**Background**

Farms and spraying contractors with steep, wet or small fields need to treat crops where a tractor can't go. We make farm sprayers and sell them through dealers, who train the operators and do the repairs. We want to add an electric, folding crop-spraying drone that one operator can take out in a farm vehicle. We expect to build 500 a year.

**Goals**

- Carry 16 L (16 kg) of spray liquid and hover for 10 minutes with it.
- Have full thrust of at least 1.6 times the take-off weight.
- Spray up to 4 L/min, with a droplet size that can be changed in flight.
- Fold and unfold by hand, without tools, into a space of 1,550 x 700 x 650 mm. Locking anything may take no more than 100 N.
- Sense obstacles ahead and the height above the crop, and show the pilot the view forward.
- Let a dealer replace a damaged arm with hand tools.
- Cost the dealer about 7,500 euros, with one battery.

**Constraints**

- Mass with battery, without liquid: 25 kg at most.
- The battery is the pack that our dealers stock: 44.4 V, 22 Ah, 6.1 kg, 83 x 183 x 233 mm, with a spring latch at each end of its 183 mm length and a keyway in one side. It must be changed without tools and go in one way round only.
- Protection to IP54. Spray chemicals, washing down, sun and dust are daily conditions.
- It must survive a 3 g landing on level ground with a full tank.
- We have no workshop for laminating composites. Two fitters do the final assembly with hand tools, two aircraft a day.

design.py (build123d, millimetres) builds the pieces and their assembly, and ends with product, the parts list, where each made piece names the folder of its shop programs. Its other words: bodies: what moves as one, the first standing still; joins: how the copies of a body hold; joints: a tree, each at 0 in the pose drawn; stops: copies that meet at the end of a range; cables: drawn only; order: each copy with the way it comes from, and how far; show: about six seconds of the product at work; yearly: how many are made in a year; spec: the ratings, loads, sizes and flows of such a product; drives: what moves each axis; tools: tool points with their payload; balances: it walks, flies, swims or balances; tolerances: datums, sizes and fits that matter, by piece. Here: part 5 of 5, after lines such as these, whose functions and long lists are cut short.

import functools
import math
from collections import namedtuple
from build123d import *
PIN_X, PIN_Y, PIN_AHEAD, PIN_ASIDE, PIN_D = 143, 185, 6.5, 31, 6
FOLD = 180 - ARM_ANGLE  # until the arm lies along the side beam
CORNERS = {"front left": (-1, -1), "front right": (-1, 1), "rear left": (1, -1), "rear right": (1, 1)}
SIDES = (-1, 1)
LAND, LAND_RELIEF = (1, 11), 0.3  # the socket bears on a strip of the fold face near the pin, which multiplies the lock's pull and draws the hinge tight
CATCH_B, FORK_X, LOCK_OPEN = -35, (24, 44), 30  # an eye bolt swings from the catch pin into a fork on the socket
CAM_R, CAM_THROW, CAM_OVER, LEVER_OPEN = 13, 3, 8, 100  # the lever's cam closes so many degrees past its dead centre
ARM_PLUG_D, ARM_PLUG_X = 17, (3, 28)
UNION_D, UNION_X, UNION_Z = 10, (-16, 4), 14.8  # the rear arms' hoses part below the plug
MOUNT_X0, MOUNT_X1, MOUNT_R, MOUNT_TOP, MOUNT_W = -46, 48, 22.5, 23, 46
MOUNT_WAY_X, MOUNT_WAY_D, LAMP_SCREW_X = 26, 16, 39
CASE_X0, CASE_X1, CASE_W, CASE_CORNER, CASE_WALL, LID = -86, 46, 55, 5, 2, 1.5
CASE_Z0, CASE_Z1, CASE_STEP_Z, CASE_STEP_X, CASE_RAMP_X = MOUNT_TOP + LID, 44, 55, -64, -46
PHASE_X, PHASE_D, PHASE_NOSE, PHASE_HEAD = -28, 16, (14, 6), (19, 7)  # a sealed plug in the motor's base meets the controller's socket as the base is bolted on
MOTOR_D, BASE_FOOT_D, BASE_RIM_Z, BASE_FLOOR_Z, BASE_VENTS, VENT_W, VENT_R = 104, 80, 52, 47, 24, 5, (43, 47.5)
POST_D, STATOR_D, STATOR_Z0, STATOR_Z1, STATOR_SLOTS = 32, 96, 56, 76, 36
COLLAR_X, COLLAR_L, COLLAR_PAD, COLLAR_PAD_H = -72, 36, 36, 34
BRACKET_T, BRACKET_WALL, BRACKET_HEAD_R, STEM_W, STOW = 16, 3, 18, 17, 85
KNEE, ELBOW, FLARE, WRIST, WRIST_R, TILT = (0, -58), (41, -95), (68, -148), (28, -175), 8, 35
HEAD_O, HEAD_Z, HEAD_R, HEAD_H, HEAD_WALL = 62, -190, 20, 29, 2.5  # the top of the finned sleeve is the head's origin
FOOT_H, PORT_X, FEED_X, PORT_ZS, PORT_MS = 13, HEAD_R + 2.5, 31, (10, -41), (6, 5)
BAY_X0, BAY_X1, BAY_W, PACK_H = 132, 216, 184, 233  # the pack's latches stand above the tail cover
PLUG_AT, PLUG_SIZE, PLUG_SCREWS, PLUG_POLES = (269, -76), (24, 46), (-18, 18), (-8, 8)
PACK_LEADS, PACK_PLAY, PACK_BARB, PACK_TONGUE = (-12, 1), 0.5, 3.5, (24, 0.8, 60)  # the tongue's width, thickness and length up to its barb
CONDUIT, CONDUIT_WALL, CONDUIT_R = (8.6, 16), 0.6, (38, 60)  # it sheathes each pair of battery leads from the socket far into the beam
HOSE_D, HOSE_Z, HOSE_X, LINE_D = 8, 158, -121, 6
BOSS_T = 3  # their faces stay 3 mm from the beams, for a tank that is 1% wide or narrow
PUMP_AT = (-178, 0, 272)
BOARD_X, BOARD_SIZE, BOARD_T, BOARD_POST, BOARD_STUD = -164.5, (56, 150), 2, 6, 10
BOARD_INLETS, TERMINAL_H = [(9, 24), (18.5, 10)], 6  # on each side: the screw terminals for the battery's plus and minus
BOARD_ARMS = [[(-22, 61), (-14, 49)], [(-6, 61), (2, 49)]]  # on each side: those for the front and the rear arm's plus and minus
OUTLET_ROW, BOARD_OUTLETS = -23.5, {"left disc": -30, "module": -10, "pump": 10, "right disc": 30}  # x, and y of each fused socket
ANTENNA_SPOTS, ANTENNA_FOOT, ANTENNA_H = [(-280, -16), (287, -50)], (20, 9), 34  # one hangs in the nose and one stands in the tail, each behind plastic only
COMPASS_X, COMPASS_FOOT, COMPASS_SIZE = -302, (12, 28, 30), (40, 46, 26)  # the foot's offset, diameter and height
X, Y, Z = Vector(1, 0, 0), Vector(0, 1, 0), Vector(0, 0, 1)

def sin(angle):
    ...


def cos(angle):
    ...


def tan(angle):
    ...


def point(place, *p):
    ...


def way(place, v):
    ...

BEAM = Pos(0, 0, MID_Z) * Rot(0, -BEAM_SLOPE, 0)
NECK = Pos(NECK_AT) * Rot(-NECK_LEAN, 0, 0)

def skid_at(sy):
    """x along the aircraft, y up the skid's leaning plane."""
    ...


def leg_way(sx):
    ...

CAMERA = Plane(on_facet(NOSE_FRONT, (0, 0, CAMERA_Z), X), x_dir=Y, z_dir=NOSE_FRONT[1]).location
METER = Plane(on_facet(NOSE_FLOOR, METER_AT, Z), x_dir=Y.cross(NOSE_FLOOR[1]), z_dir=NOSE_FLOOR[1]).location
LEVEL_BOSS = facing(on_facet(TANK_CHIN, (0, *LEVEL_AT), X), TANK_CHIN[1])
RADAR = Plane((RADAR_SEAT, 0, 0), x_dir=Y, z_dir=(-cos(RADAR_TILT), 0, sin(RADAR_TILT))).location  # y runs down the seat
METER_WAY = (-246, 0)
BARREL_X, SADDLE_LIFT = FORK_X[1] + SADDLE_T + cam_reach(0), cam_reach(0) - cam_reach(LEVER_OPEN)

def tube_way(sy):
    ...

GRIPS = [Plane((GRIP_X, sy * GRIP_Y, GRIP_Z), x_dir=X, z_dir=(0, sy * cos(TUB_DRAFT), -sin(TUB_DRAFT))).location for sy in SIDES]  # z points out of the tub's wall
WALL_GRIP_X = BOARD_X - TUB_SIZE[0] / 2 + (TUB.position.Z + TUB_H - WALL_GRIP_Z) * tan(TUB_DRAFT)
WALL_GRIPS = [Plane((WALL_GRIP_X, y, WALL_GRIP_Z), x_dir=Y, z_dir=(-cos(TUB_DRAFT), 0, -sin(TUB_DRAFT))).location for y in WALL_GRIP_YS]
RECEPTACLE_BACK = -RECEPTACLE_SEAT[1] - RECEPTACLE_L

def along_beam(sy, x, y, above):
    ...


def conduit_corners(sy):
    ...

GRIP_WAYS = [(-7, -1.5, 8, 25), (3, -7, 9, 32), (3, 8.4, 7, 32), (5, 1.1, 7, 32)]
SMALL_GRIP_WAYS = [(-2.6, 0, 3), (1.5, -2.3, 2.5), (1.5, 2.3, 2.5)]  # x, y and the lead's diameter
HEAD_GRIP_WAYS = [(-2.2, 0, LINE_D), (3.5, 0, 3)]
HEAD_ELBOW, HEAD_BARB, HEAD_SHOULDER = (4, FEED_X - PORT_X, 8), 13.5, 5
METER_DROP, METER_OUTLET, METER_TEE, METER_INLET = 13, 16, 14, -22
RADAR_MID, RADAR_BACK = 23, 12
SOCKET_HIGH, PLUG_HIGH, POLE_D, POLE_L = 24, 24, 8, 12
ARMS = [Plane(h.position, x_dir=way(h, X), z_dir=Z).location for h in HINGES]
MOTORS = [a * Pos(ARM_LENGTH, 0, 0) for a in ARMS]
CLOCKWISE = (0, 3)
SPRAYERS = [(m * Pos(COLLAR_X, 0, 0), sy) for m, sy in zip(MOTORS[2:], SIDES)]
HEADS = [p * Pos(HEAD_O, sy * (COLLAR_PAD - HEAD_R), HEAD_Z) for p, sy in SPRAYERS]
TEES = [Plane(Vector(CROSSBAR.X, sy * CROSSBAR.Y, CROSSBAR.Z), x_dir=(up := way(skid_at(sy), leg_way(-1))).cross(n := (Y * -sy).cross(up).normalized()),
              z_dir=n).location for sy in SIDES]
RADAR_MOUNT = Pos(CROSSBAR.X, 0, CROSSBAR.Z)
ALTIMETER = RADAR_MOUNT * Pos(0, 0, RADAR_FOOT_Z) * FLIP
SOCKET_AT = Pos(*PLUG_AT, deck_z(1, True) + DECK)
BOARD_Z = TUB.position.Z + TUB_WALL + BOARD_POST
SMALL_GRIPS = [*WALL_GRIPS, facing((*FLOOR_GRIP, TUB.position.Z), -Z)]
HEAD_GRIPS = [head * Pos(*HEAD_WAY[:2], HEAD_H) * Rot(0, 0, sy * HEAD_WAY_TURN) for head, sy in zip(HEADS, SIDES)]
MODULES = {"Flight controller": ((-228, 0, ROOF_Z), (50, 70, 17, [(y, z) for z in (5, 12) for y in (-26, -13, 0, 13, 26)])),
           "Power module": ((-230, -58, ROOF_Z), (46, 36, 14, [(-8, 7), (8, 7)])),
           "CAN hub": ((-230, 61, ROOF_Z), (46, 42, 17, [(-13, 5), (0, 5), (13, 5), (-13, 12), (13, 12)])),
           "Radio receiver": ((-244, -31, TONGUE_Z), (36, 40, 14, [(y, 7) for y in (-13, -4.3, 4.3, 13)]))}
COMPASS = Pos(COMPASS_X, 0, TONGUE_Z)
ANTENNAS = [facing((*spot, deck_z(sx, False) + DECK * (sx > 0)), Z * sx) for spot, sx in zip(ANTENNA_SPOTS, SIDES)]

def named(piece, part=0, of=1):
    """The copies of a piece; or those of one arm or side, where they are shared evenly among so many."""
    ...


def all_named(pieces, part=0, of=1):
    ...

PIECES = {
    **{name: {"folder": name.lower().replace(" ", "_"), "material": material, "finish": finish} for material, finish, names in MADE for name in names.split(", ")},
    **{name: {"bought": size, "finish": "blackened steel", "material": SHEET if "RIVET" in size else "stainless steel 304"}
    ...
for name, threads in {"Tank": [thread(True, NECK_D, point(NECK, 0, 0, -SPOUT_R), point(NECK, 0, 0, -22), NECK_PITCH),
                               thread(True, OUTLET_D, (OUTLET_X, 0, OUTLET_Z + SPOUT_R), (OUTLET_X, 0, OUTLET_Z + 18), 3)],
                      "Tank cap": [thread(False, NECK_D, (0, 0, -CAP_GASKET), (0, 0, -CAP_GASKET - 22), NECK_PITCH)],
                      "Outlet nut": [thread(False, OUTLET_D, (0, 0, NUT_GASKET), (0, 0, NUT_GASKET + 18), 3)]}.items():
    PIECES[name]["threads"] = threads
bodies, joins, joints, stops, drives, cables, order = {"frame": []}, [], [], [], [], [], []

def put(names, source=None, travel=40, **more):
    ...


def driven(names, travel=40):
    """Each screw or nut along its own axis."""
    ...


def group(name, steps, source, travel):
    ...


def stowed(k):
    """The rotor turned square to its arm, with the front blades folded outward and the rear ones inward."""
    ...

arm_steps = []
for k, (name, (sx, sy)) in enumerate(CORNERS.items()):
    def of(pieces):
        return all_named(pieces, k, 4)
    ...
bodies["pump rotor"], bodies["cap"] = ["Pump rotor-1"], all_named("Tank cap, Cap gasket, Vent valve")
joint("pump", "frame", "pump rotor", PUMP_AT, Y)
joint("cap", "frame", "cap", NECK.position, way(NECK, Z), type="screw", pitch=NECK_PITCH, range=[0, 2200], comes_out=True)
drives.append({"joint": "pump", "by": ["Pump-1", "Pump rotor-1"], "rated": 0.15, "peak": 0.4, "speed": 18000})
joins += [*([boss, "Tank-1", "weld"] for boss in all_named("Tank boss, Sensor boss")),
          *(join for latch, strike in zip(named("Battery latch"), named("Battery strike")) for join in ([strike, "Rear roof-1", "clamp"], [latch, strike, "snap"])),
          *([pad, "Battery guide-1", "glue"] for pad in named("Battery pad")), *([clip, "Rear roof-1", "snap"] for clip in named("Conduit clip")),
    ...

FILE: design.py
CLINCHED = {"Front floor-1": named("Cover nut", 0, 2) + named("Pump stud"), "Front roof-1": named("Hatch stud"),
            "Rear roof-1": named("Cover nut", 2, 4), "Rear floor-1": named("Cover nut", 3, 4) + named("Guide nut")}
joins += [[part, plate, "press"] for plate, parts in CLINCHED.items() for part in parts]  # self-clinching: the sheet flows into their undercuts

sides, skids, tees = [], [], []
for j, (sy, side) in enumerate(zip(SIDES, ("Left", "Right"))):
    skid, sockets, feet = f"{side} skid-1", named("Leg socket")[j::2], named("Foot", j, 2)
    joins += [[bush, f"{side} beam-1", "snap"] for bush in named("Tank bush", j, 2)]
    joins += [*([f, skid, "press"] for f in feet), *([half, tube, "clamp"] for half in all_named("Tee cap, Tee saddle", j, 2) for tube in (skid, "Crossbar-1"))]
    blocks = [step for k in (j, j + 2) for step in group(f"{list(CORNERS)[k]} block", [put(named("Corner block")[k]), *driven(named("Beam pin", k, 4))], Y * sy, 40)]
    sides += group(f"{side.lower()} side", [put(f"{side} beam-1"), *blocks, put(named("Arm clip", j, 2), Y * sy),
                                            *driven(all_named("Beam screw with thread lock, Clip screw, Clip washer", j, 2)), *driven(named("Clip nut", j, 2)),
                                            put(named("Tank bush", j, 2), Y * -sy), put(named("Hose union", j, 2), way(ARMS[j + 2], X)),
                                            *(put(named("Arm receptacle")[k], way(ARMS[k], X)) for k in (j, j + 2))], Z, 80)
    skids += group(f"{side.lower()} leg", [put(skid), put(feet, along=skid), *(put(s, way(skid_at(sy), leg_way(sx)), 60) for s, sx in zip(sockets, SIDES)),
                                           *driven(all_named("Skid screw, Skid nut", j, 4) + all_named("Skid screw, Skid nut", j + 2, 4))], -Z, 60)
    tees += [put(named("Tee saddle", j, 2), way(TEES[j], -Z)), put(named("Tee cap", j, 2), way(TEES[j], Z)), *driven(named("Tee screw", j, 2))]

unit_screws = named("Unit screw with locking patch")
# Leads and hoses are pulled through beams and tubes before the decks and lamps close them; the steps list only the pieces
order += [
    put("Front floor-1"), *driven(named("Cover nut", 0, 2)), put(named("Pump stud") + ["Deck grommet-1"], Z), *sides,
    *group("rear floor", [put("Rear floor-1"), *driven(CLINCHED["Rear floor-1"])], -Z, 40), *driven(named("Deck screw with thread lock", 0, 2)),
    put("Battery guide-1", Z, 200), *driven(named("Guide screw with thread lock")), put(named("Battery pad"), Z),
    *group("tub", [put("Board tub-1"), put("Small cord grip-4", Z, 70), put(named("Small cord grip")[:3], way(WALL_GRIPS[0], -Z), 20)], Z, 80), *driven(named("Board standoff")), *driven(named("Standoff nut")),
    put("Power board-1", Z, 80), *driven(named("Board screw with locking patch")),
    *(put(f"{side} cord grip-1", way(grip, -Z), 20) for side, grip in zip(("Left", "Right"), GRIPS)),
    put(all_named("Pump, Pump rotor"), -Z), *driven(named("Pump nut")), put("Delivery hose-1", -X),
    put("Front crossbeam-1", path=[[-4, 0, 0], [0, 0, 80]]), put(all_named("Radio receiver, Satellite receiver"), Z), *driven(named("Radio antenna")),
    *group("rear crossbeam", [put("Rear crossbeam-1"), put(named("Leg web"), -X), *driven(named("Web rivet", 1, 4) + named("Web rivet", 3, 4))], Z, 80),
    *driven(named("Web rivet", 0, 4) + named("Web rivet", 2, 4)), put(named("Leg spacer"), Z, 70),
    *group("front roof", [put("Front roof-1"), put(named("Hatch stud"), -Z), put("Tub seal-1", -Z)], Z, 40),
    *group("rear roof", [put("Rear roof-1"), *driven(CLINCHED["Rear roof-1"]), put("Battery socket-1", Z), *driven(unit_screws[4:]), put(named("Conduit clip"), -Z),
                         *(put(strike, Y * -sy, 20) for strike, sy in zip(named("Battery strike"), SIDES))], Z, 40),
    *driven(named("Deck screw with thread lock", 1, 2)),
    put("Left conduit-1", in_place="threaded"), put("Right conduit-1", in_place="threaded"),  # pushed over the leads, through the clips and into the beams
    put("Hatch gasket-1", Z), put("Hatch-1", Z), *driven(named("Hatch nut")),
    put("Tail tray-1", -Z, 160), *driven(named("Cover screw with locking patch", 3, 4)), *skids, *driven(named("Leg screw with thread lock"), 90),
    {"group": "nose", "steps": [put("Nose-1"), put(all_named("Camera, Camera lens, Head lamp"), way(CAMERA, Z)),
                                put(all_named("Flowmeter, Meter collet"), way(METER, Z)), *driven(unit_screws[:4], 12)]},
    put("@nose", path=[list(way(METER, X) * 21), [-12, 0, -34], [-140, 0, 0]]),
    *driven(named("Cover screw with locking patch", 1, 4), 60),
    *group("radars", [put("Radar bracket-1"), put("Obstacle radar-1", way(RADAR, Z)), put("Terrain radar-1", -Z), *driven(named("Radar screw with thread lock"), 14),
                      put("Crossbar-1", Y, 170), *driven(named("Clamp screw with thread lock")[10:], 20)], -X, 80),
    *tees, *arm_steps, put(all_named("Flight controller, Power module, CAN hub"), Z), put(all_named("Hood, Tail cover"), Z, 180),
    *driven(named("Cover screw with locking patch", 0, 4) + named("Cover screw with locking patch", 2, 4), 110),
    *group("tank", [put("Tank-1"), put("Strainer-1", -Z, 50), *driven(all_named("Tank boss, Sensor boss")), *driven(named("Level sensor")),
                    *group("outlet", [put("Outlet nut-1"), put("Outlet gasket-1", Z), put(all_named("Outlet elbow, Elbow collet"), -Z), put("Elbow nut-1", Z)], -Z, 40)], Z, 420),
    *driven(named("Tank screw with locking patch")),
    put("Suction hose-1", in_place="threaded"),  # bent by hand and pushed into both fittings
    *group("cap", [put("Tank cap-1"), put("Vent valve-1", way(NECK, Z)), put("Cap gasket-1", way(NECK, -Z))], way(NECK, Z), 50),
    put(all_named("Battery, Battery latch"), Z, 260), put("Battery plug-1", Z),
]


def cable(d, finish, *corners, radii=()):
    """A lead or hose along straights and bends. A corner is a point of the frame, or (body, point); the first bends have these radii, the others 3.2 d where there is room."""
    corners = [(c[0], Vector(c[1])) if isinstance(c, tuple) and isinstance(c[0], str) else ("frame", Vector(c)) for c in corners]
    legs = [b - a for (_, a), (_, b) in zip(corners, corners[1:])]
    wanted = [0, *(max(1, r * tan(u.get_angle(v) / 2)) for u, v, r in zip(legs, legs[1:], [*radii, *[3.2 * d] * len(legs)])), 0]
    through = [(*corners[0], legs[0])]
    for k, (body, p) in enumerate(corners[1:-1], 1):
        u, v = legs[k - 1], legs[k]
        reach = wanted[k] * min(1, u.length / (wanted[k - 1] + wanted[k] + 0.2), v.length / (wanted[k] + wanted[k + 1] + 0.2))
        through += [(body, p - u.normalized() * reach, u), (body, p + v.normalized() * reach, v)]
    through.append((*corners[-1], legs[-1]))
    apart = [through[0], *(b for a, b in zip(through, through[1:-1]) if min((b[1] - a[1]).length, (b[1] - through[-1][1]).length) > 1), through[-1]]
    cables.append({"d": d, "finish": finish, "through": [[body, list(p), list(v.normalized())] for body, p, v in apart]})


def on_board(x, y, above):
    return Vector(BOARD_X + x, y, BOARD_Z + BOARD_T + above)


def port(unit, k, out=0):
    """The floor of a module's socket, or a place so far in front of it."""
    at, (length, _, _, sockets) = MODULES[unit]
    return Vector(at) + Vector(4 - length / 2 - out, *sockets[k])


def on(body, place, *points):
    return [(body, point(place, *p)) for p in points]


def spare(side, start=0):
    """Loose turns in an arm's tube: more than the 90 mm that folding draws out."""
    return [(100 + 23 * k, r * side * cos(90 * k + start), r * side * sin(90 * k + start)) for k, r in enumerate([10, *[18] * 13, 10])]


def through_grip(sy, k, *outs):
    """Places on a lead's line through a cord grip, so far outside the tub."""
    x, up, _, slant = GRIP_WAYS[k]
    return [point(GRIPS[sy > 0], x + out * tan(slant), -sy * up, out) for out in outs]


def through_small_grip(which, k, *outs):
    """Places on a lead's line through a small cord grip, so far outside the tub."""
    return [point(SMALL_GRIPS[which], *SMALL_GRIP_WAYS[k][:2], out) for out in outs]


def to_module(which, k, unit, socket, loop):
    """From inside a cord grip in the tub's front wall, through the crossbeam, and up into a module's socket by a loop so far before it."""
    turn = port(unit, socket, loop)
    return [*through_small_grip(which, k, -11, WALL_GRIP_X - turn.X), turn, port(unit, socket)]


def from_outlet(name, rise):
    return [on_board(OUTLET_ROW, BOARD_OUTLETS[name], above) for above in (12, rise)]


# Rails. The anti-spark plug is the main switch; the flight controller stops all drives at the remote's command, and on loss of the link it returns and lands.
#   44.4 V, 100 A in hover and 260 A for seconds: battery with its protection board, two leads of 35 mm2, plug and socket of 300 A,
#     a pair of 10 mm2 in a conduit through each beam, to the power board's M5 terminals.
#   44.4 V, 24 A each (63 A for seconds): a sleeved pair of 5 mm2 from the board's M4 terminals, the arm's receptacle and plug, speed controller,
#     phase plug, three phases of 6 mm2 to the stator (41 A in hover, 80 A for seconds).
#   44.4 V, 3.5 A each, fused at 5 A on the board: two more cores of the rear sleeve, receptacle and plug, disc motor's driver.
#   12 V, 0.2 A: from a speed controller's outlet to the tip lamp.
#   44.4 V, 1.4 A, fused at 4 A: pump.  44.4 V, 0.9 A, fused at 4 A: power module.
#   12 V, 2 A and 5 V, 2 A from the power module: flight controller, which feeds level sensor, flowmeter, satellite receiver, radio with camera, and the hub with both radars.
# Signals. Each speed controller has a throttle pair of its own from the flight controller, unbroken up to the arm's receptacle. Pump, each disc motor and the radars
#   have a CAN line each to an isolated port of the hub, terminated at both ends, so that no fault in the spraying gear reaches a lift motor.
# Liquid: tank, strainer, suction hose, pump, delivery hose, flowmeter with tee, a hose through each beam, union, a hose through the rear arm, inlet elbow,
#   feed tube with check valve, head foot, disc.
LEAD, RED, PIPE = "black rubber", "#a02018 plastic", "#232326 plastic"
for k, (finish, lane) in enumerate(((RED, 3.7), (LEAD, -3.7))):
    level, x = SOCKET_AT.position.Z + SOCKET_HIGH + 15, PLUG_AT[0] + 11 * k - 5.5
    cable(10.5, finish, (BAY_X1 - 0.3, PACK_LEADS[k], level), (x, PACK_LEADS[k], level), (x, PLUG_AT[1] + PLUG_SIZE[1] / 2, level))
    for sy in SIDES:
        (x, y), (inside, outside) = BOARD_INLETS[k], through_grip(sy, 2 + k, -12, 13 + 2 * k)
        *sheathed, mouth = (p + Z * lane for p in conduit_corners(sy))
        cable(7, finish, *sheathed, mouth - way(BEAM, X) * 8, (-113, sy * (131.5 - 1.5 * k), outside.Z + 7 - 2 * k), outside, inside,
              Vector(BOARD_X + x, sy * 76, inside.Z), on_board(x + 6 * k, sy * (y + 17), TERMINAL_H + 4), on_board(x, sy * y, TERMINAL_H + 2), radii=CONDUIT_R)

for k, (name, (sx, sy)) in enumerate(CORNERS.items()):
    arm, motor, side, rear = f"{name} arm", MOTORS[k], name.split()[1], sx > 0
    terminals, floor = BOARD_ARMS[rear], CASE_Z1 - CASE_WALL - 8
    end = on_board(-1 if rear else -11, sy * 86, 14)
    way_in = [*through_grip(sy, 0, -12), point(ARMS[k], -25.5, 0, 0)]
    if rear:
        way_in = [*through_grip(sy, 1, -13, 14.5), along_beam(sy, -100, 133, -11), along_beam(sy, -65, 133, -9.7), along_beam(sy, 88, 132, -9.7), point(ARMS[k], -37.5, 0, -1.5)]
    cable(GRIP_WAYS[rear][2], LEAD, end, *way_in, point(ARMS[k], RECEPTACLE_BACK, 0, 0))
    cable(8, LEAD, point(ARMS[k], ARM_PLUG_X[1], 0, 1.5 * rear), *on(arm, ARMS[k], (70, 0, 1.5 * rear), *spare(sy)),
          *on(arm, motor, (-125, -9 * sy, 6), (-60, -9 * sy, 6), (-25, 0, -2), (MOUNT_WAY_X, 0, -2), (MOUNT_WAY_X, 0, floor)))
    for s, finish, (x, y) in zip(SIDES, (RED, LEAD), terminals):  # the cores and the signal pairs leave the sleeve above the board
        cable(3.4, finish, end + X * s * 1.8, on_board(x, sy * 73, TERMINAL_H + 4), on_board(x, sy * y, TERMINAL_H + 1))
    grip = 2 * (sy > 0)
    cable(2.5, LEAD, end + Z * 2.7, end + Vector(-2, -sy * 10, 9), *to_module(grip, 2 - rear, "Flight controller", 2 + sy * (2 - rear), 15 + 4 * rear))
    for s, offset, curl in ((1, 2.6, [(-25.4, 20), (-12, 30), (0, 34)]), (1, -2.6, [(-30.6, 20), (-15, 33), (3, 35.5), (15, 31.5)]), (-1, 0, [(-28, 21), (-12, 33), (4, 34)])):
        z, (*run, last) = BASE_FLOOR_Z + PHASE_HEAD[1] / 2, curl
        cable(5, LEAD, *on(arm, motor, (PHASE_X + offset, s * (PHASE_HEAD[0] / 2 - 1), z), *((x, s * y, z) for x, y in run), (last[0], s * last[1], STATOR_Z0 + 1)))
    cable(2, LEAD, *on(arm, motor, (MOUNT_WAY_X + 5.4, 0, floor), (MOUNT_WAY_X + 5.4, 0, -5.5), (MOUNT_X1 - 4, 0, -5.5)))
    if rear:
        head, bracket, pivot, back, out = HEADS[k - 2], f"{side} bracket", SPRAYERS[k - 2][0], sy * (COLLAR_PAD + 2), tube_way(sy)
        (hose_x, hose_y, _), (lead_x, lead_y, _) = (point(head.inverse() * HEAD_GRIPS[k - 2], x, y) for x, y, _ in HEAD_GRIP_WAYS)
        union = sum(UNION_X) / 2
        cable(LINE_D, PIPE, *(point(METER, METER_TEE, sy * y, METER_DROP) for y in (METER_OUTLET, 44)), (-283, sy * 44, 346),
              (-244, sy * 68, 346), (-236.5, sy * 124.3, 355), (-209, sy * 124.5, 355), along_beam(sy, -176, 129.5, -17.8), along_beam(sy, 100, 129.5, -17.8),
              point(ARMS[k], -40, 0, 4 - UNION_Z), point(ARMS[k], UNION_X[0] - 3, 0, -UNION_Z), point(ARMS[k], union - 0.5, 0, -UNION_Z))
        cable(LINE_D, PIPE, point(ARMS[k], union + 0.5, 0, -UNION_Z), *on(arm, ARMS[k], (60, 0, -UNION_Z), *spare(-sy)),
              *on(arm, pivot, X * -55 - out * 2, X * -1.5 - out * 2, X * -1.5 + out * 42),
              *on(bracket, pivot, (-1, back, -52), (8, back, -70), (26, back, -102), (35, back - 4 * sy, -122)),
              *on(f"{side} atomiser", head, (hose_x, hose_y, HEAD_H + 14), (hose_x, hose_y, PORT_ZS[0]), (PORT_X - HEAD_SHOULDER, 0, PORT_ZS[0])))
        cable(3, LEAD, *from_outlet(f"{side} disc", 24), on_board(-12, sy * 68, 20), end + Vector(-3, 0, 1))
        cable(3, LEAD, end + Vector(2.5, 0, 2), end + Vector(2, -sy * (14 + 2.6 * sy), 13), *to_module(grip, 0, "CAN hub", 1 + sy, 25 - 2 * sy))
        cable(3, LEAD, point(ARMS[k], ARM_PLUG_X[1], 0, -4.2), *on(arm, ARMS[k], (65, 0, -4.2), *spare(-1, 90)),
              *on(arm, pivot, X * -60 + out * 6 + Z * 12, X * 4.5 + out * 6 + Z * 8, X * 3.6 + out * 14, X * 3.6 + out * 42),
              *on(bracket, pivot, (3.4, back, -52), (12.6, back, -66), (33, back, -100), (44, back - 4 * sy, -122)),
              *on(f"{side} atomiser", head, (lead_x, lead_y, HEAD_H + 14), (lead_x, lead_y, HEAD_H - 8), (lead_x, 8 * sy, 0)))

floor_ways = [through_small_grip(3, k, -45 - 4 * k, 39 - 4 * k) for k in range(3)]
cable(3, LEAD, *from_outlet("pump", 38), on_board(OUTLET_ROW, 75, 38), *floor_ways[0], Vector(PUMP_AT) + Vector(15, 48, 10))
cable(2.5, LEAD, Vector(PUMP_AT) + Vector(15, 48, 18), *floor_ways[1][::-1], on_board(-10, 45, 39), *to_module(1, 1, "CAN hub", 1, 15))
cable(2.5, LEAD, point(LEVEL_BOSS, 0, 0, BOSS_T + 6), point(LEVEL_BOSS, 0, 0, 20), floor_ways[2][1] - Z * 22, floor_ways[2][0], on_board(-7, 45, 43),
      *to_module(1, 2, "Flight controller", 8, 23))
feed = to_module(1, 0, "Power module", 0, 29)
cable(3, LEAD, *from_outlet("module", feed[0].Z - BOARD_Z - BOARD_T), feed[0] + X * 4, *feed[1:])
for (a, i), (b, j) in ((("Power module", 1), ("Flight controller", 5)), (("Flight controller", 9), ("CAN hub", 3))):
    cable(2.5, LEAD, port(a, i), port(a, i, 13), port(b, j, 13), port(b, j))
cable(2.5, LEAD, port("Flight controller", 6), port("Flight controller", 6, 23), port("Radio receiver", 3, 14), port("Radio receiver", 3))
compass = point(COMPASS, COMPASS_SIZE[0] / 2, 0, COMPASS_FOOT[2] + COMPASS_SIZE[2] / 2)
cable(2.5, LEAD, port("Flight controller", 7), port("Flight controller", 7, 22), compass + X * 9, compass)
turn = port("Flight controller", 2, 13)
cable(2.5, LEAD, port("Flight controller", 2), turn, turn - Z * 28, (METER_WAY[0] + 1, 2, 345), (METER_WAY[0] + 1, 2, 305), point(METER, 0, 0, -14), METER.position)
cable(3, LEAD, CAMERA.position, point(CAMERA, 0, 0, -27), (-314, -8, 334), (-303, -27, 334), port("Radio receiver", 2, 20), port("Radio receiver", 2))
nose_feed, tail_feed = (point(antenna, 0, 0, ANTENNA_FOOT[1] - 3) - Y * ANTENNA_FOOT[0] / 2 for antenna in ANTENNAS)
cable(2, LEAD, port("Radio receiver", 1), port("Radio receiver", 1, 19), (nose_feed.X + 1, -40, nose_feed.Z), nose_feed)
cable(2.5, LEAD, port("Radio receiver", 0), port("Radio receiver", 0, 14), (-272, -64, 330), (-238, -82, 330), (-233, -123.5, 330), (-200, -124.5, 330),
      along_beam(-1, -176, 124.8, -19.2), along_beam(-1, 190, 124.8, -19.2), (246, -124, 398), (tail_feed.X, -88, tail_feed.Z), tail_feed)
radar = RADAR_MOUNT * RADAR
cable(3, LEAD, port("CAN hub", 4), port("CAN hub", 4, 30), (-287.5, 49, 375),
      (-287.5, 47, 262), point(radar, 20, -RADAR_MID - 46, 17), point(radar, 20, -RADAR_MID - 34, 17))
cable(3, LEAD, point(radar, 22, 0, 6), point(radar, 37, 0, 6), point(ALTIMETER, -22, -32, -8), point(ALTIMETER, -22, -30, 0))

SPIN = {f"{name} rotor": -1080 if k in CLOCKWISE else 1080 for k, name in enumerate(CORNERS)}
PARKED = {move: value + SPIN.get(move, 0) for k in range(4) for move, value in stowed(k).items()}
STOWS = {f"{side} atomiser {move}": angle for side in ("left", "right") for move, angle in (("stow", STOW), ("tilt", TILT))}
show = [{"move": {**{move: PARKED[move] for move in SPIN}, "pump": 1080, "left disc": 1800, "right disc": -1800}, "seconds": 3.5, "steady": True},
        {"move": {**PARKED, **{f"{name} lock lever": LEVER_OPEN for name in CORNERS}}, "seconds": 0.8},
        {"move": {f"{name} lock saddle": SADDLE_LIFT for name in CORNERS}, "seconds": 0.1},
        {"move": {**STOWS, **{f"{name} lock bolt": LOCK_OPEN for name in CORNERS}}, "seconds": 0.5},
        {"move": {f"rear {side} fold": FOLD for side in ("left", "right")}, "seconds": 1},
        {"move": {**dict.fromkeys(STOWS, 0), **{f"front {side} fold": FOLD for side in ("left", "right")}}, "seconds": 1}]
# Held so closely, the socket meets the block's land squarely.
TOLERANCES = {
    "Corner block": {"datums": [[0, sum(LAND) / 2, 24]], "features": [{"at": [PIN_AHEAD, PIN_ASIDE, 22], "position": 0.1}]},
    "Arm socket": {"datums": [[0, 0, 24]], "features": [{"at": [PIN_AHEAD, PIN_ASIDE, 0], "position": 0.1}]},
}
product = {
    "name": "Agricultural spraying drone, 16 L folding quadcopter", "yearly": 500, "balances": True,
    "pieces": PIECES, "bodies": bodies, "joins": joins, "joints": joints, "stops": stops, "drives": drives, "cables": cables, "order": order,
    "tools": [{"on": "Tank-1", "at": [0, 0, 370], "payload_kg": 16}],
    "show": show, "tolerances": TOLERANCES,
    "spec": {"grams": 22100, "volts": 44.4, "watts": 4500, "run_hours": 0.17, "ip": 54, "use": "outdoor, wet, vehicle", "rpm": 2100,
             "loads": [{"on": cap, "newtons": 180, "way": [0, 0, 1]} for cap in ("Rotor cap-1", "Rotor cap-3")],
             "flows": [{"of": "water", "bar": 0.05, "in": [0, 0, 300], "out": list(point(METER, METER_TEE, 0, METER_DROP)), "bore": 4}]},
}
